Subject: Tall cabinet for dining rooms

Hello,

We furnish guest houses and family homes. We need a free-standing wooden cabinet with glazed doors above and solid doors below: three levels of crockery on show, three levels of linen and trays out of sight. We expect to sell 120 a year. Buyers want solid, dark wood in its natural colour, without stain.

The wall space is 1 m wide, with nothing as deep beside it. The cabinet has to be stood up in rooms 2.2 m high. Two people carry it upstairs, so no single load may exceed 80 kg; loose parts can travel separately.

Every level must take 650 x 450 mm trays, put in flat and square to the front, and stacks 200 mm tall. Allow 25 kg a level, evenly spread, with no more than 1 mm of sag. A dining table stands 500 mm in front, and the doors must clear it. They should open to at least 160 degrees, each on its own, with a pull of no more than 40 N. Shut, no gap round a door should exceed 3 mm.

Homes are heated in winter and damp in summer, so the timber will move between 8 and 12% moisture. Nothing may split or jam. There will be children: a 300 N forward pull on the top edge of the empty cabinet must not bring it over, and the glass must break safely. We also want to change a broken pane in the customer's house.

The works cost should stay under 2,500 euros. We know that you are a small joinery, that your planer takes boards up to 200 mm wide, and that 120 a year will not pay for moulds or dies.

Could you send us a proposal?

Regards,
Marta

The designer's answer:

**1. What the brief comes down to**

Trays and stacks set the inside, and the stairs set the weight. Across the grain I allow 1.1% growth from 8 to 12% moisture, and almost none along it. I design each level for 30 kg, which leaves a margin over 25 kg.

The cabinet is 900 wide, 600 deep and 1850 mm high. Tilted up from its back it needs √(1850² + 600²) = 1945 mm of height.

The wood is walnut, which is dark without stain. Oak would need colouring.

**2. A 650 mm tray rules out a centre post**

The opening between the front posts is 780 mm. A 60 mm centre post would leave two openings of 360 mm, so there is none. One door across the whole width would reach about 780 mm into the room and hit the table. Pairs of 386 mm doors reach about 390 mm.

**3. A case that two people can carry**

Solid 26 mm sides and back are the simple alternative. They would add 0.043 m³ of walnut, or 28 kg, and would fight the rails as they swell. I use frames with floating 9.5 mm panels instead, which also serves the cost.

The bare case is then about 0.111 m³ x 640 kg/m³ = 71 kg. The shelves and floor add about 42 kg, so gluing them in would break the 80 kg limit. They are screwed from below and slide out through the front.

**4. Joints that close in one direction**

- The posts are 60 x 110 mm. The top front rail has the same section and meets them in mitres, so no end grain shows at the front corners.
- Each mitre has six 10 x 60 mm beech dowels. They lie level, parallel to the tenons of the front base rail and the back rails, so a whole side can be pushed on in one movement.
- The base rails have upright twin tenons. Their cheeks are glued to the posts' long grain; a flat tenon would meet end grain. The front rail has 4 x 25 x 30 = 3000 mm² of cheek at each end.
- The routed mortises keep their round ends, which close on the corners of square tenons and place the rails.

**5. Shelves that carry, stop the doors and still swell**

The thin side panels cannot carry a shelf. Cleats bridge from front post to rear post, with two dowels at each end and a 28 mm ledge.

A shelf spans 724 mm between ledges. Under 300 N it sags 5 x 300 x 724³ / (384 x 11,000 x 798,000) = 0.17 mm. Load therefore does not set the 26 mm thickness; the middle shelf does. It takes catch screws from both faces, in pilots 11.8 mm deep, which leaves 2.4 mm between them.

The front screws sit in plain holes, so the edge that stops the doors moves only about 1.3 mm. The rear screws sit in slots. Behind the front screws 434 mm of shelf grows 4.8 mm, into 6 mm of room.

The top is glued to the front rail and tongued at its ends. Its 483 mm grow 5.3 mm, and it can run out 7 mm over the back rail.

**6. Doors that fold right back**

A pin at mid-thickness would swing the door's front corner 13 mm toward the post and jam in the 2 mm gap. I put the pins of steel butt hinges 2 mm in front of the frame. The door then turns 180 + 2 x atan(2 / 59.5) = 183.9 degrees before it meets the post.

A 5 kg door pulls on its upper hinge with about 49 x 194 / 622 = 15 N.

The four stiles of a pair of doors swell 280 x 1.1% = 3.1 mm. I leave 4 mm between the doors. In a damp season 0.9 mm remains, and a square back edge would swing about 1 mm past the door's front edge. The free stiles are therefore bevelled by 1.5 mm.

A 4 mm gap is 1 mm more than the brief allows, so all door stiles must be cut quarter-sawn, where walnut grows only about 0.8%. They then swell 280 x 0.8% = 2.2 mm, and a 3 mm gap still leaves 0.8 mm; the wood will cost more.

**7. Staying shut, opening by hand**

Two roller catches hold each door, at the top and bottom of its free stile, so that a wooden frame cannot twist away from the case. Each of the four jaws presses with 8 N on a 17-degree slope. At friction of 0.2 to 0.5 the handle needs about 18 to 32 N. Slots in catches and strikes allow setting.

**8. Glass that can be changed**

The panes are 739 x 263 x 4 mm toughened glass, on a thin bed of silicone in a rebate. Pinned beads hold them from inside. A pane in a closed groove would mean breaking up the door.

**9. Children and the top edge**

With its doors at 90 degrees the empty cabinet weighs about 1300 N, centred an estimated 255 mm behind the front of the feet. It tips at 1300 x 255 / 1850 = 180 N, so it needs a wall strap. The buyer has still to be asked whether every house allows one.

At a 300 N pull, a strap that hangs straight down sees (300 x 1850 − 1300 x 255) / 600 = 370 N. The bought strap is rated at 1000 N.

**10. Making 120 a year**

- Posts: planed and sawn, the front ones mitred; grooved, mortised and drilled on the router. Left and right differ.
- Top front rail: mitred on the saw. Other rails, muntin and door frames: sawn, then tenoned, mortised, grooved or rebated to a few common cutter sizes.
- Dowel holes in the top rail and cleats: drilled in jigs.
- Shelves, floor, top and panels: edge-glued from boards no wider than 199 mm, to suit the planer.
- Beads: one section, mitred on the saw. Handles: routed from offcuts.
- Bought: hinges, catches, strikes, strap, glass, dowels, screws, washers and pins. No part needs its own die.

**11. Assembly**

1. Glue up the panels, shelves, floor and top; finish the floating panels.
2. Glue each side: posts, rails, dowelled cleats, with the panel dry in its grooves.
3. Put the back together around its muntin and two panels.
4. Join the back and the front rails to one side, then close the other side onto them.
5. Slide the top in from behind, glue it to the front rail and screw on the strap.
6. Slide in the shelves, highest first, and screw each from below. Lay the case on its back to screw the floor.
7. Build the doors with their panes or panels, fit the hardware and hang them.
8. Fit the catches and set them to the strikes.

**12. Check against the brief**

| Target | Verdict |
|---|---|
| Solid dark wood, no stain | Met: walnut |
| 1 m wall space | Met: 900 mm |
| Stood up under 2.2 m | Met: about 1950 mm with the strap's screw |
| 80 kg a load | Met by calculation: 71 kg with doors, shelves and floor out |
| Six levels, trays 650 x 450 | Met: 724 mm between ledges, 512 mm behind the catches |
| Stacks of 200 mm | Met: 238 mm under the cleats' screw heads |
| 25 kg a level, 1 mm sag | Met by calculation: under 0.2 mm when new; creep to be tested |
| Table at 500 mm | Met: 390 mm |
| 160 degrees, each door alone | Met: 183.9 degrees |
| Pull of 40 N | To be tested: 18 to 32 N expected |
| Gaps of 3 mm | **Missed** where the doors of a pair meet: 4 mm in dry wood; the others are 2 mm |
| 8 to 12% moisture | Met by calculation for shelves (4.8 of 6 mm), top (5.3 of 7), side panels (4.4 of 6) and doors (3.1 of 4). Not shown for the glued mitres: free, they would open 60 x √2 x 1.1% = 0.9 mm, so the stress in glue and dowels must be worked out before release |
| 300 N at the top edge | **Missed** without the strap: 180 N. To be tested with the strap fixed to a sound wall |
| Safe, changeable glass | Met: toughened, behind beads |
| 2,500 euros | Not costed: wood, bought parts and hours must be added up before release; thin panels, narrow boards and catalogue hardware serve it |
| 200 mm planer, no dies | Met |

Weak spots that remain:

- The complete cabinet is heavy, at about 130 kg.
- The 6 mm behind each shelf stays open, and small things can fall through.
- The strap's screw stands 6 mm out of the back.
- A strike set 1.5 mm aside may stress a catch jaw to an estimated 990 MPa, so the fitter must centre it. Damp alone still moves it 114 x 1.1% = 1.3 mm, so this stays open: the maker must give the jaw's fatigue limit, or a softer jaw is needed.

The model that follows still has the doors 4 mm apart. It should not be released until the change in section 6 is drawn in.

design.py (build123d, millimetres) builds the pieces and their assembly, and ends with product, the parts list, where each made piece names the folder of its shop programs. Its other words: bodies: what moves as one, the first standing still; joins: how the copies of a body hold; joints: a tree, each at 0 in the pose drawn; holds_by: the pair that keeps a setting, or hand, or load; flexible: thin and springy; stops: copies that meet at the end of a range; order: each copy with the way it comes from, and how far; show: about six seconds of the product at work; bends: pressed aside as the other moves; carries: the load of its use; yearly: how many are made in a year; spec: the ratings, loads, sizes and flows of such a product.

FILE: design.py
"""Solid hardwood cabinet: framed case, five shelves, two glazed doors over two panelled doors."""
from math import atan, cos, degrees, radians, sin

from build123d import *


WOOD = "walnut"

# Case
WIDTH, DEPTH, HEIGHT = 900, 600, 1850
POST_W, POST_D = 60, 110  # also the section of the top front rail
FOOT_H = 30  # room under the base rails
BASE_W, BASE_H = 60, 35  # base rails, under the floor
RAIL_W, RAIL_T = 80, 30  # muntin, and top rails at the back and the sides
BOARD = 26  # thickness of shelves, floor, top and doors
SHELVES, SHELF_PITCH = 5, 289
EASE = 1.5  # on the long edges of frames and the front edges of shelves

# Joints
GROOVE, GROOVE_D, PLAY = 10, 12, 0.2  # mortises are as wide as grooves
TONGUE, PANEL_T = GROOVE - PLAY, GROOVE - 0.5  # glued tenons; panels and the top's tongue, which slide
TENON_L, MORTISE_D = 30, 31
BITE = 0.8  # a mortise's round ends close in on the tenon's corners, and so place the rail
SHOULDER, SIDE_SHOULDER, BASE_SHOULDER = 20, 35, 5  # from a rail's edge to its tenon
DOWEL_D, DOWEL_L, DOWEL_CHAMFER, DOWEL_ROOM = 10, 60, 1.5, 1  # beech dowels, and room for glue at each end
MITRE_ROWS = (12, 42), (30, 50)  # two rows of dowels in each mitre: height and reach from its inner corner
MITRE_Y = 18, 41, 64  # the dowels of a row, from the front
SWELL, END_ROOM = 3, 0.5  # room at each edge of a panel, and at the ends of panels, top and beads

# Shelves and top
SHELF_BOARD, TOP_BOARD, TOP_TONGUE = 180, 161, 10  # three boards each, glued edge to edge
GROW = 6  # room behind shelves and floor, which are fixed at the front and swell by 4.8 at most
RELIEF, STOP_W = 3, 120  # room behind the shut doors; only the middle of floor and middle shelf stops them
POST_ROOM, NOTCH_R = 1, 4.5  # at a shelf's ends, so that it slides in between the posts; its notch round the muntin
LEDGE, CLEAT_H = 28, 20  # what a shelf lies on, behind the front posts
CLEAT_DOWELS = (18, -8), (18, 14)  # from the post's inner face and the shelf's underside
FIX_X, FIX_Y, SLOT_Y = 16, 160, 130  # shelf screws: from the posts; the fixed one before, the sliding one behind mid-depth
FIX_D, SLOT_W, SLOT_TRAVEL = 4.5, 6, 10  # their hole and their slot

# Doors
GAP, STILE_W, GLAZED_RAIL_W, PANEL_RAIL_W = 2, 70, 60, 75
MEET, LEAD = 4, 1.5  # gap between the doors of a pair, of which damp takes 3, and the bevel that lets one pass the other
OPEN = 183
REBATE, BEAD_T = 10, 12
GLASS_T, GLASS_ROOM = 4, 1.5
LONG_PINS, SHORT_PINS = (-280, 0, 280), (-80, 80)  # along the beads
HANDLE_HOLES, HANDLE_FROM_END = 128, 65
HANDLE_L, HANDLE_H, HANDLE_T = 160, 32, 22  # bridge handle
ARCH_L, ARCH_H = 96, 20  # finger room
HANDLE_R, ARCH_R, HANDLE_EDGE = 12, 8, 4

# Steel butt hinge 75 x 50 x 1.5
HINGE_L = 75  # length along the pin
HINGE_W = 50  # width, open flat
HINGE_T = 1.5  # leaf thickness
HINGE_K = 6.8  # knuckle diameter
HINGE_PIN = 3.8  # pin diameter
HINGE_N = 5  # knuckles
HINGE_HOLE = 4.4  # screw hole
HINGE_SINK = 7.4  # countersink diameter, 90 degrees
HINGE_HX = [12.4, 16.4, 12.4]  # each hole of a leaf: from the pin's axis
HINGE_HY = [-28, 0, 28]  # each hole of a leaf: along the pin, from the middle
LEAF_HOLES = list(zip(HINGE_HX, HINGE_HY))
HINGE_FROM_END, PIN_OUT = 110, 2  # the pin stands in front of the frame
RECESS_L, RECESS_W, RECESS_D = HINGE_L + 0.6, HINGE_W / 2 - PIN_OUT + 0.3, (HINGE_K - GAP) / 2
RECESS_R = 1.5  # the recess's routed corners

CATCH_X, CATCH_L, CATCH_D, CATCH_HOLES, CATCH_HOLE_Y = 27, 30, 32, 22, 22
JAW_T, JAW_H, ROLL_R, ROLL_X, ROLL_Y = 0.5, 8, 5, 5.8, 8.5  # each jaw spreads 1.8 with 8 N; its rollers are curls
PLATE_T, STRIKE_L, STRIKE_W, STRIKE_HOLES = 1.2, 32, 10, 20
ADJUST_W, ADJUST = 2.8, 4  # slots set the catch fore and aft and the strike sideways
STRIKE_Z, SPEAR_H = 9.5, 6  # the spear's middle over the catch's seat, and its height
STRIKE_BIAS = 0.5  # toward the hinge, as the door's arc and damp both carry the spear the other way
SPEAR = [(1.2, 0), (1.2, 8), (2.6, 12.5), (0.3, 18.5)]  # half width and reach: root, neck, head, tip; the jaws press on the head's slope

# Screws: diameter, length, pilot drill
HINGE_SCREW, HANDLE_SCREW = (4, 25, 2.8), (3.5, 45, 2.5)  # countersunk; the head is twice the diameter
CATCH_SCREW = 2.5, 12, 1.8  # pan head
SHELF_SCREW, FLOOR_SCREW, STRAP_SCREW = (4, 40, 2.8), (4, 55, 2.8), (4, 25, 2.8)  # pan heads on washers
WASHER_D, WASHER_HOLE, WASHER_T = 16, 4.3, 1.2  # M4 penny washer; the screws in slots are only snug
CLEAR = 0.5  # a clearance hole over its screw

# Anti-tip strap; the owner screws its free end to the wall
STRAP_L, STRAP_W, STRAP_T, STRAP_END = 250, 25, 1.5, 20

# Nails: diameter, length, head
BEAD_PIN, BEAD_PILOT = (1.4, 25, 2.1), 1.1
PANEL_PIN, PIN_ASIDE, PIN_UP = (0.8, 22, 1.1), 10, 3.4  # one through the top rail keeps a floating panel centred

# Sizes that follow
SIDES = (-1, 1)
INNER, SPAN, SIDE_SPAN = WIDTH / 2 - POST_W, WIDTH - 2 * POST_W, DEPTH - 2 * POST_D
SILL, HEAD, RAIL_Z = FOOT_H + BASE_H, HEIGHT - POST_W, HEIGHT - RAIL_W
TOP_Z = HEIGHT - BOARD  # the top's underside, which lies on the back top rail
BACK_Z = TOP_Z - RAIL_W
GROOVE_X, GROOVE_Y = POST_W - RAIL_T / 2, POST_D - RAIL_T / 2  # panel grooves across a post
LEVELS = [SILL + k * SHELF_PITCH for k in range(SHELVES + 1)]  # undersides of floor and shelves
MIDDLE = LEVELS[3]
SHELF_L, CLEAT_W = SPAN - 2 * POST_ROOM, GROOVE_X - GROOVE / 2 - POST_ROOM
REAR_Y = BOARD + 2 * SHELF_BOARD
REAR_W = DEPTH - (RAIL_T + GROOVE) / 2 - GROW - REAR_Y  # a shelf's rear board runs on to the back panels
NOTCH_W, NOTCH_Y = RAIL_W + 2 * (NOTCH_R - EASE), DEPTH - RAIL_T - GROW - REAR_Y
TOP_W = WIDTH - 2 * (RAIL_T + END_ROOM)
TOP_L = TOP_W + 2 * TOP_TONGUE
BORE = DOWEL_L / 2 + DOWEL_ROOM
STOP_EDGE = [(-INNER, RELIEF), (-STOP_W / 2, 0), (STOP_W / 2, 0), (INNER, RELIEF)]
MUNTIN_L, BAY_W = BACK_Z - SILL, (SPAN - RAIL_W) / 2
DOOR_W = (SPAN - MEET) / 2 - GAP
BEVELLED = [(EASE, 0), (STILE_W, 0), (STILE_W, BOARD), (LEAD + EASE, BOARD), (LEAD, BOARD - EASE), (0, EASE)]  # a free stile's section
DOOR_RAIL_L, LIP = DOOR_W - 2 * STILE_W, (BOARD - GROOVE) / 2
SPLIT = MIDDLE + BOARD / 2
UPPER_H, LOWER_H = HEAD - SPLIT - 1.5 * GAP, SPLIT - SILL - 1.5 * GAP
UPPER_Z, LOWER_Z = HEAD - GAP - UPPER_H / 2, SILL + GAP + LOWER_H / 2
GLAZED_H, PANEL_H = UPPER_H - 2 * GLAZED_RAIL_W, LOWER_H - 2 * PANEL_RAIL_W
REBATE_H, REBATE_W = GLAZED_H + 2 * REBATE, DOOR_RAIL_L + 2 * REBATE
HINGES_Z = [z + e * (h / 2 - HINGE_FROM_END) for z, h in ((UPPER_Z, UPPER_H), (LOWER_Z, LOWER_H)) for e in SIDES]
STRIKE_X = CATCH_X - MEET / 2 + STRIKE_BIAS  # from a door's free edge
CATCH_PILOTS = [s * CATCH_X + e * CATCH_HOLES / 2 for s in SIDES for e in SIDES]
FROM_EDGE = (Align.CENTER, Align.MIN, Align.MIN)


def pilot_depth(screw, through):
    return screw[1] - through + 1


def panel_board(opening_w, opening_h):
    """Width and length of each of the two boards of a floating panel."""
    return opening_w / 2 + GROOVE_D - SWELL, opening_h + 2 * (GROOVE_D - END_ROOM)


def twin_tenons(top, groove):
    """Place, bottom and top of a base rail's two tenons, from the floor's underside; a panel's groove runs over the outer one."""
    low = BASE_SHOULDER - BASE_H
    return (BASE_W - GROOVE_X, low, top - BASE_SHOULDER), (GROOVE_X, low, top - max(groove, BASE_SHOULDER))


FRONT_TENONS, SIDE_TENONS, BACK_TENONS = twin_tenons(0, 0), twin_tenons(BOARD, GROOVE_D), twin_tenons(0, GROOVE_D)
SIDE_BOARD = panel_board(SIDE_SPAN, RAIL_Z - SILL - BOARD)
BACK_BOARD = panel_board(BAY_W, MUNTIN_L)
DOOR_BOARD = panel_board(DOOR_RAIL_L, PANEL_H)


# Cuts that several pieces share
def slot_tool(face, place, z0, z1, depth):
    """The upright mortise for a tenon from z0 to z1, or a groove, in a face at the place (x, y)."""
    with BuildPart() as cut:
        with BuildSketch(Plane((*place, (z0 + z1) / 2), x_dir=(0, 0, 1), z_dir=face)):
            SlotCenterToCenter(abs(z1 - z0) - 2 * BITE, GROOVE)
        extrude(amount=-depth)
    return cut.part


def recess_tool():
    """Recess and pilot holes for a hinge leaf, in a face at x = 0 whose front edge is y = 0."""
    with BuildPart() as cut:
        with BuildSketch(Plane.YZ):
            RectangleRounded(2 * RECESS_W, RECESS_L, RECESS_R)
        extrude(amount=RECESS_D)
        with BuildSketch(Plane.YZ):
            with Locations(*[(y - PIN_OUT, z) for y, z in LEAF_HOLES]):
                Circle(HINGE_SCREW[2] / 2)
        extrude(amount=RECESS_D + pilot_depth(HINGE_SCREW, HINGE_T))
    return cut.part


# Posts, drawn as the right-hand ones: inner face at x = 0, front face at y = 0
def post(y, face):
    """A post with the joints of the side frame in the face at y."""
    with BuildPart() as part:
        with BuildSketch():
            RectangleRounded(POST_W, POST_D, EASE, align=Align.MIN)
        extrude(amount=HEIGHT)
        add([slot_tool(face, (GROOVE_X, y), SILL, RAIL_Z + 2 * GROOVE_D, GROOVE_D),
             slot_tool(face, (GROOVE_X, y), RAIL_Z + GROOVE_D, HEIGHT - SIDE_SHOULDER, MORTISE_D),
             *[slot_tool(face, (x, y), SILL + z0, SILL + z1, MORTISE_D) for x, z0, z1 in SIDE_TENONS]], mode=Mode.SUBTRACT)
        with BuildSketch(Plane.XZ.offset(-y)):
            with Locations(*[(x, level + z) for level in LEVELS[1:] for x, z in CLEAT_DOWELS]):
                Circle(DOWEL_D / 2)
        extrude(amount=BORE, both=True, mode=Mode.SUBTRACT)
    return part.part


def make_right_front_post():
    with BuildPart() as part:
        add(post(POST_D, (0, 1, 0)))
        split(bisect_by=Plane((0, 0, HEAD), z_dir=(-1, 0, 1)), keep=Keep.BOTTOM)
        for z, reach in MITRE_ROWS:
            with Locations(*[Location((0, y, HEAD + z), (0, -90, 0)) for y in MITRE_Y]):
                Hole(DOWEL_D / 2, reach + DOWEL_ROOM)
        add([slot_tool((-1, 0, 0), (0, y), SILL + z0, SILL + z1, MORTISE_D) for y, z0, z1 in FRONT_TENONS], mode=Mode.SUBTRACT)
        with Locations(*[(0, 0, z) for z in HINGES_Z]):
            add(recess_tool(), mode=Mode.SUBTRACT)
    return part.part


def make_left_front_post():
    return make_right_front_post().mirror(Plane.YZ)


def make_right_rear_post():
    face = (-1, 0, 0)
    with BuildPart() as part:
        add(post(0, (0, -1, 0)))
        add([slot_tool(face, (0, GROOVE_Y), SILL - 2 * GROOVE_D, BACK_Z + 2 * GROOVE_D, GROOVE_D),
             slot_tool(face, (0, GROOVE_Y), BACK_Z + GROOVE_D, TOP_Z - SHOULDER, MORTISE_D),
             *[slot_tool(face, (0, POST_D - BASE_W + y), SILL + z0, SILL + z1, MORTISE_D) for y, z0, z1 in BACK_TENONS]], mode=Mode.SUBTRACT)
        with Locations((0, 0, TOP_Z)):  # the side top rail's face and groove run on through the post
            Box(POST_W - RAIL_T, POST_D, BOARD, align=Align.MIN, mode=Mode.SUBTRACT)
            Box(POST_W - RAIL_T + TOP_TONGUE, POST_D, GROOVE, align=Align.MIN, mode=Mode.SUBTRACT)
    return part.part


def make_left_rear_post():
    return make_right_rear_post().mirror(Plane.YZ)


def make_top_front_rail():
    with BuildPart() as rail:
        with BuildSketch(Plane.YZ):
            RectangleRounded(POST_D, POST_W, EASE, align=Align.MIN)
        extrude(amount=WIDTH / 2)
        split(bisect_by=Plane((INNER, 0, 0), z_dir=(-1, 0, 1)))
        for z, reach in MITRE_ROWS:
            with Locations(*[Location((INNER + reach, y, z), (0, 90, 0)) for y in MITRE_Y]):
                Hole(DOWEL_D / 2, DOWEL_L + DOWEL_ROOM)
        mirror(about=Plane.YZ)
        with Locations(*[Location((x, BOARD + CATCH_HOLE_Y, 0), (180, 0, 0)) for x in CATCH_PILOTS]):
            Hole(CATCH_SCREW[2] / 2, pilot_depth(CATCH_SCREW, PLATE_T))
    return rail.part


# Rails lie along x, their inner edge at y = 0, their thickness about z = 0
def rail(length, width, thick, inner, outer, tenon=TENON_L):
    """A rail with a tenon at each end, set in from its inner and its outer edge."""
    with BuildPart() as part:
        with BuildSketch(Plane.YZ):
            RectangleRounded(width, thick, EASE, align=(Align.MIN, Align.CENTER))
        extrude(amount=length / 2, both=True)
        with Locations((0, inner, -TONGUE / 2)):
            Box(length + 2 * tenon, width - inner - outer, TONGUE, align=FROM_EDGE)
    return part.part


def grooved_rail(length, width, thick, shoulder, for_top=False):
    with BuildPart() as part:
        add(rail(length, width, thick, GROOVE_D, shoulder))
        Box(length, 2 * GROOVE_D, GROOVE, mode=Mode.SUBTRACT)
        if for_top:
            with Locations((0, width - BOARD, thick / 2 - TOP_TONGUE)):
                Box(length, GROOVE, TOP_TONGUE, align=FROM_EDGE, mode=Mode.SUBTRACT)
    return part.part


def make_side_top_rail():
    return grooved_rail(SIDE_SPAN, RAIL_W, RAIL_T, SIDE_SHOULDER, for_top=True)


def make_back_top_rail():
    with BuildPart() as part:
        add(grooved_rail(SPAN, RAIL_W, RAIL_T, SHOULDER))
        with Locations((0, RAIL_W / 2, RAIL_T / 2)):
            Hole(STRAP_SCREW[2] / 2, pilot_depth(STRAP_SCREW, STRAP_T + WASHER_T))
    return part.part


def make_muntin():
    with BuildPart() as part:
        add(rail(MUNTIN_L, RAIL_W, RAIL_T, GROOVE_D, GROOVE_D, GROOVE_D - END_ROOM))
        with Locations((0, 0), (0, RAIL_W)):
            Box(MUNTIN_L, 2 * GROOVE_D, GROOVE, mode=Mode.SUBTRACT)
    return part.part


# Cleats and base rails lie along x, and the board that they carry on z = 0
def bearer(width, under):
    """Its ledge stands out from the posts, at y = 0; the rest fills the recess between them, level with the shelf."""
    with BuildPart() as part:
        with BuildSketch(Plane.YZ):
            with Locations((-LEDGE, -under)):
                RectangleRounded(LEDGE + width, under + BOARD, EASE, align=Align.MIN)
            Rectangle(LEDGE, BOARD, align=(Align.MAX, Align.MIN), mode=Mode.SUBTRACT)
        extrude(amount=SIDE_SPAN / 2, both=True)
        with BuildSketch():  # a hole and a slot at each end, so that it fits either side
            with Locations(*[(e * FIX_Y, -FIX_X) for e in SIDES]):
                Circle(FIX_D / 2)
            with Locations(*[(e * SLOT_Y, -FIX_X) for e in SIDES]):
                SlotCenterToCenter(SLOT_TRAVEL, SLOT_W)
        extrude(amount=-under, mode=Mode.SUBTRACT)
    return part.part


def make_cleat():
    with BuildPart() as cleat:
        add(bearer(CLEAT_W, CLEAT_H))
        with Locations(*[Location((e * SIDE_SPAN / 2, y, z), (0, 90 * e, 0)) for e in SIDES for y, z in CLEAT_DOWELS]):
            Hole(DOWEL_D / 2, BORE)
    return cleat.part


def base_bar():
    with BuildPart() as bar:
        with BuildSketch(Plane.YZ):
            RectangleRounded(BASE_W, BASE_H, EASE, align=(Align.MIN, Align.MAX))
        extrude(amount=SPAN / 2, both=True)
    return bar.part


def base_rail(bar, tenons, grooved=True):
    """Its twin tenons stand upright, so that their cheeks are glued to the posts' long grain."""
    box = bar.bounding_box()
    with BuildPart() as part:
        add(bar)
        for y, z0, z1 in tenons:
            with Locations((0, y, (z0 + z1) / 2)):
                Box(box.size.X + 2 * TENON_L, TONGUE, z1 - z0)
        if grooved:
            with Locations((0, GROOVE_X, box.max.Z)):
                Box(box.size.X, GROOVE, 2 * GROOVE_D, mode=Mode.SUBTRACT)
    return part.part


def make_front_base_rail():
    return base_rail(base_bar(), FRONT_TENONS, grooved=False)


def make_back_base_rail():  # the floor slides on it as it swells
    return base_rail(base_bar(), BACK_TENONS)


def make_side_base_rail():
    return base_rail(bearer(BASE_W, BASE_H), SIDE_TENONS)


# Boards lie along x, their front edge at y = 0, their underside at z = 0
def plain_board(length, width, thick):
    with BuildPart() as board:
        Box(length, width, thick, align=FROM_EDGE)
    return board.part


def shelf_end_board(width, screw_y):
    with BuildPart() as board:
        add(plain_board(SHELF_L, width, BOARD))
        with Locations(*[Location((s * (INNER - FIX_X), screw_y, 0), (180, 0, 0)) for s in SIDES]):
            Hole(SHELF_SCREW[2] / 2, pilot_depth(SHELF_SCREW, CLEAT_H + WASHER_T))
    return board.part


def front_board(*catch_faces):
    """The shut doors are at y = 0; a board that carries catches also stops the doors."""
    edge = STOP_EDGE if catch_faces else [STOP_EDGE[0], STOP_EDGE[-1]]
    with BuildPart() as board:
        add(shelf_end_board(SHELF_BOARD, DEPTH / 2 - FIX_Y - BOARD))
        with BuildSketch():
            Polygon((INNER, -RELIEF), *reversed(edge), (-INNER, -RELIEF), align=None)
        extrude(amount=BOARD, mode=Mode.SUBTRACT)
        chamfer([e for e in board.edges().filter_by(Plane.XY) if e.center().Y < RELIEF + EASE], EASE)
        for z in catch_faces:
            with Locations(*[Location((x, CATCH_HOLE_Y, z), (0 if z else 180, 0, 0)) for x in CATCH_PILOTS]):
                Hole(CATCH_SCREW[2] / 2, pilot_depth(CATCH_SCREW, PLATE_T))
    return board.part


def make_shelf_front_board():
    return front_board()


def make_middle_shelf_front_board():
    return front_board(0, BOARD)


def make_floor_front_board():
    return front_board(BOARD)


def make_shelf_centre_board():
    return plain_board(SHELF_L, SHELF_BOARD, BOARD)


def make_shelf_rear_board():
    with BuildPart() as board:
        add(shelf_end_board(REAR_W, DEPTH / 2 + SLOT_Y - REAR_Y))
        with BuildSketch():
            with Locations((0, NOTCH_Y)):
                RectangleRounded(NOTCH_W, RAIL_T, NOTCH_R, align=(Align.CENTER, Align.MIN))
        extrude(amount=BOARD, mode=Mode.SUBTRACT)
    return board.part


def make_top_board():  # the top is glued at the front, and swells out over the back rail and the rear posts
    with BuildPart() as board:
        Box(TOP_W, TOP_BOARD, BOARD, align=FROM_EDGE)
        Box(TOP_L, TOP_BOARD, PANEL_T, align=FROM_EDGE)
    return board.part


def make_side_board():
    return plain_board(SIDE_BOARD[1], SIDE_BOARD[0], PANEL_T)


def make_back_board():
    return plain_board(BACK_BOARD[1], BACK_BOARD[0], PANEL_T)


def make_door_board():
    return plain_board(DOOR_BOARD[1], DOOR_BOARD[0], PANEL_T)


# Stiles stand about z = 0, their outer edge at x = 0, the door's front at y = 0
def stile(glazed, bevelled=False):
    height, inside = (UPPER_H, GLAZED_H / 2 + REBATE) if glazed else (LOWER_H, PANEL_H / 2 + GROOVE_D)
    face, edge = (1, 0, 0), (STILE_W, BOARD / 2)
    with BuildPart() as part:
        with BuildSketch() as section:
            if bevelled:
                Polygon(*BEVELLED, align=None)
                fillet(section.vertices().group_by(Axis.X)[-1], EASE)
            else:
                RectangleRounded(STILE_W, BOARD, EASE, align=Align.MIN)
        extrude(amount=height / 2, both=True)
        add([slot_tool(face, edge, -inside - GROOVE, inside + GROOVE, REBATE if glazed else GROOVE_D),
             *[slot_tool(face, edge, e * inside, e * (height / 2 - SHOULDER), MORTISE_D) for e in SIDES]], mode=Mode.SUBTRACT)
        if glazed:
            with Locations((STILE_W, LIP, -inside)):
                Box(2 * REBATE, BOARD, 2 * inside, align=FROM_EDGE, mode=Mode.SUBTRACT)
    return part.part


def hinge_stile(glazed):
    with BuildPart() as part:
        add(stile(glazed))
        with Locations(*[(0, 0, e * ((UPPER_H if glazed else LOWER_H) / 2 - HINGE_FROM_END)) for e in SIDES]):
            add(recess_tool(), mode=Mode.SUBTRACT)
    return part.part


def fittings(glazed, side):
    """Along a free stile: its two strikes, and its two handle screws. Left stiles stand upside down."""
    half, end = (UPPER_H / 2, -side) if glazed else (LOWER_H / 2, side)  # end: toward the middle shelf
    near, far = STRIKE_Z + (BOARD - GAP) / 2, STRIKE_Z - GAP + (0 if glazed else BOARD)
    return [end * (half - near), end * (far - half)], [end * (half - HANDLE_FROM_END - k * HANDLE_HOLES) for k in (0, 1)]

def free_stile(glazed, side):
    strikes, handle = fittings(glazed, side)
    with BuildPart() as part:
        add(stile(glazed, bevelled=True))
        with Locations(*[Location((STRIKE_X + e * STRIKE_HOLES / 2, BOARD, z), (-90, 0, 0)) for z in strikes for e in SIDES]):
            Hole(CATCH_SCREW[2] / 2, pilot_depth(CATCH_SCREW, PLATE_T))
        with Locations(*[Location((STILE_W / 2, BOARD, z), (-90, 0, 0)) for z in handle]):
            CounterSinkHole((HANDLE_SCREW[0] + CLEAR) / 2, HANDLE_SCREW[0], counter_sink_angle=90)
    return part.part


def make_upper_hinge_stile():
    return hinge_stile(True)


def make_lower_hinge_stile():
    return hinge_stile(False)


def make_upper_left_stile():
    return free_stile(True, -1)


def make_upper_right_stile():
    return free_stile(True, 1)


def make_lower_left_stile():
    return free_stile(False, -1)


def make_lower_right_stile():
    return free_stile(False, 1)


def make_upper_door_rail():
    with BuildPart() as part:
        add(rail(DOOR_RAIL_L, GLAZED_RAIL_W, BOARD, REBATE, SHOULDER))
        with Locations((0, 0, -GROOVE / 2)):
            Box(DOOR_RAIL_L, REBATE, BOARD, align=FROM_EDGE, mode=Mode.SUBTRACT)
    return part.part


def make_lower_door_rail():
    return grooved_rail(DOOR_RAIL_L, PANEL_RAIL_W, BOARD, SHOULDER)


def bead(length, pins):
    with BuildPart() as part:
        with BuildSketch():
            Trapezoid(length, REBATE, 45, align=(Align.CENTER, Align.MIN))
        extrude(amount=BEAD_T)
        with Locations(*[Location((x, REBATE, BEAD_T / 2), (-90, 0, 0)) for x in pins]):
            Hole(BEAD_PILOT / 2)
    return part.part


def make_long_bead():
    return bead(REBATE_H - END_ROOM, LONG_PINS)


def make_short_bead():
    return bead(REBATE_W - END_ROOM, SHORT_PINS)


def make_handle():
    with BuildPart() as handle:
        with BuildSketch() as outline:
            Rectangle(HANDLE_L, HANDLE_H, align=(Align.CENTER, Align.MIN))
            fillet(outline.vertices().group_by(Axis.Y)[-1], HANDLE_R)
            RectangleRounded(ARCH_L, 2 * ARCH_H, ARCH_R, mode=Mode.SUBTRACT)
        extrude(amount=HANDLE_T / 2, both=True)
        fillet([e for e in handle.edges().filter_by(Plane.XY) if e.center().Y > 1], HANDLE_EDGE)
        with Locations(*[Location((e * HANDLE_HOLES / 2, 0, 0), (90, 0, 0)) for e in SIDES]):
            Hole(HANDLE_SCREW[2] / 2, pilot_depth(HANDLE_SCREW, BOARD))
    return handle.part


# Bought parts
def make_pane():
    return plain_board(REBATE_H - 2 * GLASS_ROOM, REBATE_W - 2 * GLASS_ROOM, GLASS_T)


def hinge_helper(side, knuckles):
    pitch = HINGE_L / HINGE_N
    leaf_w = HINGE_W / 2 - HINGE_K / 2 - 0.2
    with BuildPart() as leaf:
        with Locations((side * (HINGE_W - leaf_w) / 2, 0, HINGE_T / 2)):
            Box(leaf_w, HINGE_L, HINGE_T)
        fillet(leaf.edges().filter_by(Axis.Z).group_by(Axis.X)[-1 if side > 0 else 0], HINGE_T / 2)
        for k in knuckles:
            y = -HINGE_L / 2 + (k + 0.5) * pitch
            wide = pitch - 0.15 * (0 < k < HINGE_N - 1)  # play between the knuckles
            with Locations((side * (HINGE_K / 4 + 0.1), y, HINGE_T / 2)):
                Box(HINGE_K / 2 + 0.2, wide, HINGE_T)
            with Locations(Location((0, y, HINGE_K / 2), (90, 0, 0))):
                Cylinder(HINGE_K / 2, wide)
        with Locations(*[(side * x, y, HINGE_T) for x, y in zip(HINGE_HX, HINGE_HY)]):
            CounterSinkHole(HINGE_HOLE / 2, HINGE_SINK / 2, counter_sink_angle=90)
    return leaf.part


def make_post_leaf():
    with BuildPart() as leaf:
        add(hinge_helper(-1, range(0, HINGE_N, 2)))
        with Locations(Location((0, -HINGE_L / 2, HINGE_K / 2), (90, 0, 0)), Location((0, HINGE_L / 2, HINGE_K / 2), (90, 0, 0))):
            Cylinder(HINGE_PIN / 2 + 0.12, 0.8, mode=Mode.SUBTRACT)  # shows the pin's end
        with Locations(Location((0, 0, HINGE_K / 2), (90, 0, 0))):
            Cylinder(HINGE_PIN / 2, HINGE_L)  # the pin, pressed tight in this leaf
    return leaf.part


def make_door_leaf():
    with BuildPart() as leaf:
        add(hinge_helper(1, range(1, HINGE_N, 2)))
        with Locations(Location((0, 0, HINGE_K / 2), (90, 0, 0))):
            Cylinder(HINGE_PIN / 2 + 0.03, HINGE_L, mode=Mode.SUBTRACT)
    return leaf.part


def make_catch():
    """The catch's foot plate and upstand; the shut door is at y = 0."""
    with BuildPart() as catch:
        with BuildSketch():
            with Locations((0, CATCH_HOLE_Y)):
                RectangleRounded(CATCH_L, 2 * (CATCH_D - CATCH_HOLE_Y), 4)
                with GridLocations(CATCH_HOLES, 0, 2, 1):
                    SlotCenterToCenter(ADJUST, ADJUST_W, rotation=90, mode=Mode.SUBTRACT)
        extrude(amount=PLATE_T)
        with Locations((0, CATCH_D - PLATE_T)):
            Box(2 * (ROLL_X + JAW_T), PLATE_T, STRIKE_Z + JAW_H / 2, align=FROM_EDGE)
    return catch.part


def make_catch_jaw():
    """A spring leaf with a rolled tip and a heel on the upstand."""
    with BuildPart() as jaw:
        with BuildSketch():
            with Locations((ROLL_X + JAW_T / 2, CATCH_D - PLATE_T)):
                Rectangle(JAW_T, CATCH_D - PLATE_T - ROLL_Y, align=Align.MAX)
                Rectangle(ROLL_R, JAW_T, align=Align.MAX)
            with Locations((ROLL_X, ROLL_Y)):
                Circle(ROLL_R)
                Circle(ROLL_R - JAW_T, mode=Mode.SUBTRACT)
        extrude(amount=JAW_H / 2, both=True)
    return jaw.part


def make_strike():
    with BuildPart() as strike:
        with BuildSketch():
            RectangleRounded(STRIKE_L, STRIKE_W, 3)
            with GridLocations(STRIKE_HOLES, 0, 2, 1):
                SlotCenterToCenter(ADJUST, ADJUST_W, mode=Mode.SUBTRACT)
        extrude(amount=PLATE_T)
        with BuildSketch(Plane.XZ):
            Polygon(*SPEAR, *[(-x, z) for x, z in reversed(SPEAR)], align=None)
        extrude(amount=SPEAR_H / 2, both=True)
    return strike.part


def make_strap():  # hangs from its screw at y = 0
    with BuildPart() as strap:
        with BuildSketch():
            with Locations((0, STRAP_END - STRAP_L / 2)):
                Rectangle(STRAP_W, STRAP_L)
                with GridLocations(0, STRAP_L - 2 * STRAP_END, 1, 2):
                    Circle(FIX_D / 2, mode=Mode.SUBTRACT)
        extrude(amount=STRAP_T)
    return strap.part


def make_washer():
    with BuildPart() as washer:
        with BuildSketch():
            Circle(WASHER_D / 2)
            Circle(WASHER_HOLE / 2, mode=Mode.SUBTRACT)
        extrude(amount=WASHER_T)
    return washer.part


def make_dowel():  # its glue flutes are not drawn
    with BuildPart() as dowel:
        Cylinder(DOWEL_D / 2, DOWEL_L)
        chamfer(dowel.edges().filter_by(GeomType.CIRCLE), DOWEL_CHAMFER)
    return dowel.part


def turned(*outline):
    with BuildPart() as part:
        with BuildSketch(Plane.XZ):
            Polygon((0, outline[0][1]), *outline, (0, outline[-1][1]), align=None)
        revolve(axis=Axis.Z)
    return part.part


def make_screw(d, length, pilot):
    return turned((d, 0), (d / 2, -d / 2), (d / 2, 1.2 * d - length), (0.04 * d, -length))


def make_pan_screw(d, length, pilot):
    return turned((0.6 * d, 0.8 * d), (0.95 * d, 0.5 * d), (0.95 * d, 0), (d / 2, 0), (d / 2, 0.8 * d - length), (0.1 * d, -length))


def make_nail(d, length, head):
    return turned((head / 2, 0), (head / 2, -d / 2), (d / 2, -d), (d / 2, 1.6 * d - length), (0.05 * d, -length))


# Places. A door is drawn shut from its hinge edge; a right door is a left one turned upside down.
def at(origin, x_dir, z_dir):
    return Plane(origin, x_dir, z_dir).location


DOORS = [(True, -1), (True, 1), (False, -1), (False, 1)]  # glazed, side
DOOR_NAMES = ["upper left", "upper right", "lower left", "lower right"]
PIVOT = Pos(-GAP / 2, -PIN_OUT)
SWING = PIVOT * Rot(0, 0, -OPEN) * PIVOT.inverse()
FULLY_OPEN = 180 + 2 * degrees(atan(PIN_OUT / (POST_W + GAP / 2 - EASE)))  # the door meets the post

if __name__ == "__main__":
    shut = [Location((s * (INNER - GAP), 0, UPPER_Z if glazed else LOWER_Z), (0, 90 + 90 * s, 0)) for glazed, s in DOORS]
    doors = [place * SWING for place in shut]
    upper, lower = doors[:2], doors[2:]
    free = [door * Location((DOOR_W, 0, 0), (0, 180, 0)) for door in doors]
    hinges = [[Pos(0, 0, e * ((UPPER_H if glazed else LOWER_H) / 2 - HINGE_FROM_END)) * PIVOT for e in SIDES] for glazed, _ in DOORS]
    post_leaves = [p * hinge * at((-HINGE_K / 2, 0, 0), (0, -1, 0), (1, 0, 0)) for p, pair in zip(shut, hinges) for hinge in pair]
    door_leaves = [p * hinge * at((HINGE_K / 2, 0, 0), (0, 1, 0), (-1, 0, 0)) for p, pair in zip(doors, hinges) for hinge in pair]
    head = HINGE_T + HINGE_SCREW[0] - HINGE_SINK / 2  # a hinge screw's head over its leaf's back
    beads = [door * Location((DOOR_W / 2, LIP + GLASS_T, 0), (-90, 0, 0)) for door in upper]
    long_beads = [p * Rot(0, 0, a) * Pos(0, -REBATE_W / 2) for p in beads for a in (90, 270)]
    short_beads = [p * Rot(0, 0, a) * Pos(0, -REBATE_H / 2) for p in beads for a in (0, 180)]
    strikes = [p * Location((STRIKE_X, BOARD, z), (-90, 0, 0)) for p, door in zip(free, DOORS) for z in fittings(*door)[0]]
    seats = {True: [(MIDDLE + BOARD, 0), (HEAD, 180)], False: [(MIDDLE, 180), (SILL + BOARD, 0)]}
    catches = [Location((s * CATCH_X, BOARD, z), (0, turn, 0)) for glazed, s in DOORS for z, turn in seats[glazed]]
    fixings = [[Location((s * (INNER - FIX_X), DEPTH / 2 + y, z - (BASE_H if z == SILL else CLEAT_H)), (180, 0, 0))
                for s in SIDES for y in (-FIX_Y, SLOT_Y)] for z in LEVELS]
    anchor = at((0, DEPTH, BACK_Z + RAIL_W / 2), (-1, 0, 0), (0, 1, 0))

    side_base_rail, side_top_rail, cleat = make_side_base_rail(), make_side_top_rail(), make_cleat()
    front, centre, rear, top = make_shelf_front_board(), make_shelf_centre_board(), make_shelf_rear_board(), make_top_board()
    side_board, back_board, door_board = make_side_board(), make_back_board(), make_door_board()
    upper_stile, lower_stile = make_upper_hinge_stile(), make_lower_hinge_stile()
    upper_rail, lower_rail = make_upper_door_rail(), make_lower_door_rail()
    pane, long_bead, short_bead, handle = make_pane(), make_long_bead(), make_short_bead(), make_handle()
    bead_pin, panel_pin = make_nail(*BEAD_PIN), make_nail(*PANEL_PIN)
    post_leaf, door_leaf, catch, jaw, strike = make_post_leaf(), make_door_leaf(), make_catch(), make_catch_jaw(), make_strike()
    hinge_screw, catch_screw, handle_screw = make_screw(*HINGE_SCREW), make_pan_screw(*CATCH_SCREW), make_screw(*HANDLE_SCREW)
    shelf_screw, floor_screw, washer, dowel = make_pan_screw(*SHELF_SCREW), make_pan_screw(*FLOOR_SCREW), make_washer(), make_dowel()

    assembly = Compound(children=[
        Pos(-INNER, 0) * make_left_front_post(),  # Left front post-1
        Pos(INNER, 0) * make_right_front_post(),  # Right front post-1
        Pos(-INNER, DEPTH - POST_D) * make_left_rear_post(),  # Left rear post-1
        Pos(INNER, DEPTH - POST_D) * make_right_rear_post(),  # Right rear post-1
        Pos(0, 0, HEAD) * make_top_front_rail(),  # Top front rail-1
        *[Location((s * (INNER + reach - DOWEL_L / 2), y, HEAD + z), (0, 90, 0)) * dowel for s in SIDES for z, reach in MITRE_ROWS for y in MITRE_Y],  # Mitre dowel
        Pos(0, 0, SILL) * make_front_base_rail(),  # Front base rail-1
        *[at((s * INNER, DEPTH / 2, SILL), (0, -s, 0), (0, 0, 1)) * side_base_rail for s in SIDES],  # Side base rail
        *[at((s * (INNER + GROOVE_X), DEPTH / 2, RAIL_Z), (0, -s, 0), (-s, 0, 0)) * side_top_rail for s in SIDES],  # Side top rail
        *[at((s * INNER, DEPTH / 2, z), (0, -s, 0), (0, 0, 1)) * cleat for s in SIDES for z in LEVELS[1:]],  # Cleat
        *[Location((s * (INNER + x), y, level + z), (90, 0, 0)) * dowel for s in SIDES for y in (POST_D, DEPTH - POST_D) for level in LEVELS[1:] for x, z in CLEAT_DOWELS],  # Cleat dowel
        *[at((s * (INNER + GROOVE_X) - PANEL_T / 2, DEPTH / 2, (SILL + BOARD + RAIL_Z) / 2), (0, 0, e), (1, 0, 0)) * side_board for s in SIDES for e in SIDES],  # Side board
        at((0, DEPTH - RAIL_T / 2, BACK_Z), (-1, 0, 0), (0, 1, 0)) * make_back_top_rail(),  # Back top rail-1
        Pos(0, DEPTH - BASE_W, SILL) * make_back_base_rail(),  # Back base rail-1
        at((-RAIL_W / 2, DEPTH - RAIL_T / 2, SILL + MUNTIN_L / 2), (0, 0, 1), (0, 1, 0)) * make_muntin(),  # Muntin-1
        *[at((s * (RAIL_W + BAY_W) / 2, DEPTH - (RAIL_T + PANEL_T) / 2, SILL + MUNTIN_L / 2), (0, 0, e), (0, 1, 0)) * back_board for s in SIDES for e in SIDES],  # Back board
        *[Location((s * (WIDTH / 2 - RAIL_T), DEPTH / 2 + PIN_ASIDE, RAIL_Z + PIN_UP), (0, -90 * s, 0)) * panel_pin for s in SIDES],  # Panel pin
        *[Location((s * (RAIL_W + BAY_W) / 2 + PIN_ASIDE, DEPTH, BACK_Z + PIN_UP), (-90, 0, 0)) * panel_pin for s in SIDES],  # Panel pin
        *[Pos(0, POST_D + k * TOP_BOARD, TOP_Z) * top for k in range(3)],  # Top board
        Pos(0, BOARD, SILL) * make_floor_front_board(),  # Floor front board-1
        Pos(0, BOARD, MIDDLE) * make_middle_shelf_front_board(),  # Middle shelf front board-1
        *[Pos(0, BOARD, z) * front for z in LEVELS[1:] if z != MIDDLE],  # Shelf front board
        *[Pos(0, BOARD + SHELF_BOARD, z) * centre for z in LEVELS],  # Shelf centre board
        *[Pos(0, REAR_Y, z) * rear for z in LEVELS],  # Shelf rear board
        *[p * washer for level in fixings for p in level],  # Washer
        *[p * Pos(0, 0, WASHER_T) * floor_screw for p in fixings[0]],  # Floor screw
        *[p * Pos(0, 0, WASHER_T) * shelf_screw for level in fixings[1:] for p in level],  # Shelf screw
        anchor * make_strap(),  # Wall strap-1
        anchor * Pos(0, 0, STRAP_T) * washer,  # Strap washer-1
        anchor * Pos(0, 0, STRAP_T + WASHER_T) * make_pan_screw(*STRAP_SCREW),  # Strap screw-1
        *[p * catch for p in catches],  # Catch
        *[p * Location((0, 0, STRIKE_Z), (0, a, 0)) * jaw for p in catches for a in (0, 180)],  # Catch jaw
        *[p * Pos(e * CATCH_HOLES / 2, CATCH_HOLE_Y, PLATE_T) * catch_screw for p in catches for e in SIDES],  # Catch screw
        *[p * post_leaf for p in post_leaves],  # Post leaf
        *[p * Pos(-x, y, head) * hinge_screw for p in post_leaves for x, y in LEAF_HOLES],  # Post leaf screw
        *[p * door_leaf for p in door_leaves],  # Door leaf
        *[p * Pos(x, y, head) * hinge_screw for p in door_leaves for x, y in LEAF_HOLES],  # Door leaf screw
        *[p * upper_stile for p in upper],  # Upper hinge stile
        *[p * lower_stile for p in lower],  # Lower hinge stile
        free[0] * make_upper_left_stile(),  # Upper left stile-1
        free[1] * make_upper_right_stile(),  # Upper right stile-1
        free[2] * make_lower_left_stile(),  # Lower left stile-1
        free[3] * make_lower_right_stile(),  # Lower right stile-1
        *[p * at((DOOR_W / 2, BOARD / 2, e * GLAZED_H / 2), (-e, 0, 0), (0, 1, 0)) * upper_rail for p in upper for e in SIDES],  # Upper door rail
        *[p * at((DOOR_W / 2, BOARD / 2, e * PANEL_H / 2), (-e, 0, 0), (0, 1, 0)) * lower_rail for p in lower for e in SIDES],  # Lower door rail
        *[p * at((DOOR_W / 2, (BOARD - PANEL_T) / 2, 0), (0, 0, e), (0, 1, 0)) * door_board for p in lower for e in SIDES],  # Door board
        *[p * Location((DOOR_W / 2 + PIN_ASIDE, BOARD, -s * (PANEL_H / 2 + PIN_UP)), (-90, 0, 0)) * panel_pin for p, s in zip(lower, SIDES)],  # Panel pin
        *[p * at((STILE_W - REBATE + GLASS_ROOM, LIP, 0), (0, 0, 1), (0, 1, 0)) * pane for p in upper],  # Pane
        *[p * long_bead for p in long_beads],  # Long bead
        *[p * short_bead for p in short_beads],  # Short bead
        *[p * Location((x, REBATE, BEAD_T / 2), (-90, 0, 0)) * bead_pin for p in long_beads for x in LONG_PINS],  # Long bead pin
        *[p * Location((x, REBATE, BEAD_T / 2), (-90, 0, 0)) * bead_pin for p in short_beads for x in SHORT_PINS],  # Short bead pin
        *[p * at((STILE_W / 2, 0, sum(fittings(*door)[1]) / 2), (0, 0, 1), (1, 0, 0)) * handle for p, door in zip(free, DOORS)],  # Handle
        *[p * Location((STILE_W / 2, BOARD, z), (-90, 0, 0)) * handle_screw for p, door in zip(free, DOORS) for z in fittings(*door)[1]],  # Handle screw
        *[p * strike for p in strikes],  # Strike
        *[p * Pos(e * STRIKE_HOLES / 2, 0, PLATE_T) * catch_screw for p in strikes for e in SIDES],  # Strike screw
    ])


# Joins and order of assembly
def copies(name, count, group=0):
    """The names of one group of so many copies."""
    return [f"{name}-{group * count + k + 1}" for k in range(count)]


def put(names, way, travel):
    return {"put": names, "from": way, "travel": travel}


def glue_up(name, boards, way):
    joins.extend([a, b, "glue"] for a, b in zip(boards, boards[1:]))
    order.append({"group": name, "steps": [{"put": boards[:1]}, *[put([board], way, 20) for board in boards[1:]]]})


def glue(these, those):
    joins.extend([a, b, "glue"] for a in these for b in those)


joins, order, bodies = [], [], {"case": []}
RIGHT, FRONT, BACK, UP, DOWN = [1, 0, 0], [0, -1, 0], [0, 1, 0], [0, 0, 1], [0, 0, -1]
FRONT_POSTS, REAR_POSTS = ["Left front post-1", "Right front post-1"], ["Left rear post-1", "Right rear post-1"]
FRONT_RAILS, BACK_RAILS = ["Top front rail-1", "Front base rail-1"], ["Back top rail-1", "Back base rail-1"]
FRONT_BOARDS = ["Floor front board-1", *copies("Shelf front board", 2), "Middle shelf front board-1", *copies("Shelf front board", 2, 1)]
SHELF_BOARDS = [[board, f"Shelf centre board-{k}", f"Shelf rear board-{k}"] for k, board in enumerate(FRONT_BOARDS, 1)]

for k, boards in enumerate(SHELF_BOARDS):
    glue_up(f"shelf {k}", boards, BACK)
glue_up("top", copies("Top board", 3), BACK)
MITRE_DOWELS = [copies("Mitre dowel", len(MITRE_ROWS) * len(MITRE_Y), k) for k in (0, 1)]
for k in 0, 1:
    glue_up(f"back panel {k}", copies("Back board", 2, k), RIGHT)
    glue_up(f"side panel {k}", copies("Side board", 2, k), FRONT)
    posts, cleats = [FRONT_POSTS[k], REAR_POSTS[k]], copies("Cleat", SHELVES, k)
    rails = [f"Side base rail-{k + 1}", f"Side top rail-{k + 1}", *cleats]
    dowels = [copies("Cleat dowel", 2 * SHELVES, 2 * k + end) for end in (0, 1)]
    glue(rails, posts)
    glue(MITRE_DOWELS[k], [posts[0], FRONT_RAILS[0]])
    for upright, row in zip(posts, dowels):
        for j, name in enumerate(row):
            glue([name], [upright, cleats[j // 2]])
    order.append({"group": f"side {k}", "steps": [
        {"put": posts[:1]}, put(dowels[0], BACK, 50), put(rails, BACK, 50), put(dowels[1], BACK, 50),
        put([f"@side panel {k}"], BACK, 450), put(posts[1:], BACK, 50), put([f"Panel pin-{k + 1}"], [-SIDES[k], 0, 0], 30)]})
glue(FRONT_RAILS, FRONT_POSTS)
glue(BACK_RAILS, [*REAR_POSTS, "Muntin-1"])
glue(["Top board-1"], FRONT_RAILS[:1])

order += [
    {"group": "back", "steps": [{"put": BACK_RAILS[1:]}, put(["Muntin-1"], UP, 30), put(["@back panel 0"], [-1, 0, 0], 450),
                                put(["@back panel 1"], RIGHT, 450), put(BACK_RAILS[:1], UP, 30), put(copies("Panel pin", 2, 1), BACK, 30)]},
    {"put": ["@side 0"]}, put(MITRE_DOWELS[0], RIGHT, 70), put(["@back"], RIGHT, 60), put(FRONT_RAILS, RIGHT, 70),
    put(MITRE_DOWELS[1], RIGHT, 70), put(["@side 1"], RIGHT, 70),
    # Once the frame has set, the top slides in from behind and is cramped to the front rail
    put(["@top"], BACK, DEPTH), put(["Wall strap-1"], BACK, 20), put(["Strap washer-1"], BACK, 20), put(["Strap screw-1"], BACK, 30)]
# Shelves go in through the front, dry, and come out that way; the highest first, which leaves room under each for the driver
for k in range(SHELVES, 0, -1):
    order += [put([f"@shelf {k}"], FRONT, DEPTH),
              *[{"put": names, "path": [[0, 0, -50], [0, -DEPTH, 0]]} for names in (copies("Washer", 4, k), copies("Shelf screw", 4, k - 1))]]
# The floor's screws are driven while the case lies on its back
order += [put(["@shelf 0"], FRONT, DEPTH), put(copies("Washer", 4), DOWN, 20), put(copies("Floor screw", 4), DOWN, 60)]

for k, ((glazed, s), name) in enumerate(zip(DOORS, DOOR_NAMES)):
    level, n = "Upper" if glazed else "Lower", k % 2
    outward = [-s * cos(radians(OPEN)), -sin(radians(OPEN)), 0]  # from hinge edge to free edge
    inner = [s * outward[1], -s * outward[0], 0]  # out of the door's inner face
    inward, outer = [-v for v in outward], [-v for v in inner]
    stiles, rails = [f"{level} hinge stile-{n + 1}", f"{name.capitalize()} stile-1"], copies(f"{level} door rail", 2, n)
    glue(rails, stiles)
    steps = [{"put": stiles[:1]}, put(rails, outward, 50)]
    if glazed:
        filling = [f"Pane-{n + 1}", *copies("Long bead", 2, n), *copies("Short bead", 2, n)]
        glue(filling[:1], stiles + rails)
        steps += [put(stiles[1:], outward, 50), *[put([copy], inner, 30) for copy in filling],
                  put(copies("Long bead pin", 3, 2 * n), inward, 30), put(copies("Long bead pin", 3, 2 * n + 1), outward, 30),
                  put(copies("Short bead pin", 2, 2 * n), [0, 0, s], 30), put(copies("Short bead pin", 2, 2 * n + 1), [0, 0, -s], 30)]
    else:
        glue_up(f"door panel {n}", copies("Door board", 2, n), outward)
        steps += [put([f"@door panel {n}"], outward, 320), put(stiles[1:], outward, 50), put([f"Panel pin-{n + 5}"], inner, 30)]
    steps += [put([f"Handle-{k + 1}"], outer, 30), put(copies("Handle screw", 2, k), inner, 50),
              put(copies("Strike", 2, k), inner, 20), put(copies("Strike screw", 4, k), inner, 20),
              *[put([f"Door leaf-{j}", f"Post leaf-{j}"], inward, 20) for j in (2 * k + 1, 2 * k + 2)],
              put(copies("Door leaf screw", 6, k), inward, 30)]
    bodies[name] = [c for step in steps for c in step["put"] if not c.startswith(("@", "Post"))] + ([] if glazed else copies("Door board", 2, n))
    order += [{"group": name, "steps": steps}, put([f"@{name}"], FRONT, 50), put(copies("Post leaf screw", 6, k), [-s, 0, 0], 30)]
    for j, way in enumerate([UP, DOWN] if glazed else [DOWN, UP], 2 * k):
        order += [put([f"Catch-{j + 1}", *copies("Catch jaw", 2, j)], way, 20), put(copies("Catch screw", 2, j), way, 20)]

MADE = ["Left front post", "Right front post", "Left rear post", "Right rear post", "Top front rail", "Front base rail",
        "Side base rail", "Side top rail", "Back top rail", "Back base rail", "Muntin", "Cleat", "Side board", "Back board",
        "Top board", "Floor front board", "Middle shelf front board", "Shelf front board",
        "Shelf centre board", "Shelf rear board", "Upper hinge stile", "Lower hinge stile", "Upper left stile",
        "Upper right stile", "Lower left stile", "Lower right stile", "Upper door rail", "Lower door rail", "Door board",
        "Long bead", "Short bead", "Handle"]
SCREWS = {"Post leaf screw": HINGE_SCREW, "Door leaf screw": HINGE_SCREW, "Handle screw": HANDLE_SCREW}
PAN_SCREWS = {"Floor screw": FLOOR_SCREW, "Shelf screw": SHELF_SCREW, "Strap screw": STRAP_SCREW,
              "Catch screw": CATCH_SCREW, "Strike screw": CATCH_SCREW}
DARK = "blackened steel"
HINGE = {"bought": "butt hinge 75 x 50 x 1.5, steel, 3 screws a leaf, 16 kg a pair", "material": "mild steel", "finish": DARK}
CATCH = {"bought": "double roller spring catch 30 mm, slotted foot, 10 N", "finish": DARK}
DOWEL = {"bought": f"wood dowel {DOWEL_D} x {DOWEL_L}, beech, fluted", "material": "beech", "finish": "beech"}
WASHER = {"bought": "large or penny washer M4, 16 x 1.2, zinc steel", "material": "mild steel", "finish": "zinc steel"}
NAIL = {"bought": "nail 1.4 x 25, lost head 2.1, steel", "material": "mild steel wire", "finish": "bright steel"}

product = {
    "name": "Hardwood cabinet with glazed upper doors",
    "yearly": 120,
    "pieces": {
        **{name: {"folder": name.lower().replace(" ", "_"), "material": WOOD, "finish": WOOD} for name in MADE},
        **{name: {"bought": f"WOOD {d}x{length}", "finish": DARK} for name, (d, length, _) in SCREWS.items()},
        **{name: {"bought": f"TAPPING {d}x{length}", "finish": DARK} for name, (d, length, _) in PAN_SCREWS.items()},
        "Mitre dowel": DOWEL, "Cleat dowel": DOWEL, "Washer": WASHER, "Strap washer": WASHER,
        "Wall strap": {"bought": f"furniture anti-tip strap {STRAP_W} x {STRAP_L}, 1000 N", "material": "polyester webbing", "finish": "black fabric"},
        # The nails are driven and hold by friction; their holes, which they make themselves, are not drawn
        "Post leaf": HINGE, "Door leaf": HINGE, "Long bead pin": NAIL, "Short bead pin": NAIL,
        "Panel pin": {**NAIL, "bought": "nail 0.8 x 22, 21-gauge finish pin, steel"},
        "Pane": {"bought": f"toughened glass pane {GLASS_T} mm, cut to size, edges ground", "material": "glass", "finish": "clear"},
        "Catch": {**CATCH, "material": "mild steel"}, "Catch jaw": {**CATCH, "material": "spring steel", "flexible": True},
        "Strike": {"bought": "spear strike 32 x 10, slotted, for a roller catch", "material": "mild steel", "finish": DARK},
    },
    "bodies": bodies,
    "joins": joins,
    # Four jaws on two strikes hold each door shut; once open it stays where the hand leaves it
    "joints": [{"name": name, "type": "hinge", "on": "case", "moves": name, "axis": [0, 0, s], "range": [-OPEN, FULLY_OPEN - OPEN],
                "at": [s * (INNER - GAP / 2), -PIN_OUT, UPPER_Z if glazed else LOWER_Z],
                "holds_by": [f"Catch jaw-{4 * k + 1}", f"Strike-{2 * k + 1}"]}
               for k, ((glazed, s), name) in enumerate(zip(DOORS, DOOR_NAMES))],
    # The floor's edge stops the lower doors together with the middle shelf's
    "stops": [stop for k, name in enumerate(DOOR_NAMES) for stop in (
        {"joint": name, "at": -OPEN, "between": [f"{name.capitalize()} stile-1", "Middle shelf front board-1"]},
        {"joint": name, "at": FULLY_OPEN - OPEN, "between": [bodies[name][0], FRONT_POSTS[k % 2]]})],
    "bends": [[jaw, strike] for k, strike in enumerate(copies("Strike", 8)) for jaw in copies("Catch jaw", 2, k)],
    "order": order,
    "show": [*[{"move": {name: -OPEN}, "seconds": 0.9} for name in reversed(DOOR_NAMES)],
             {"move": {"upper left": 0, "lower left": 0}, "seconds": 1.3}, {"move": {"upper right": 0, "lower right": 0}, "seconds": 1.3}],
    "carries": [{"on": sum(SHELF_BOARDS, []), "newtons": 300 * len(SHELF_BOARDS)}],  # 30 kg on each shelf and on the floor
    "spec": {"size": [None, None, HEIGHT]},
}
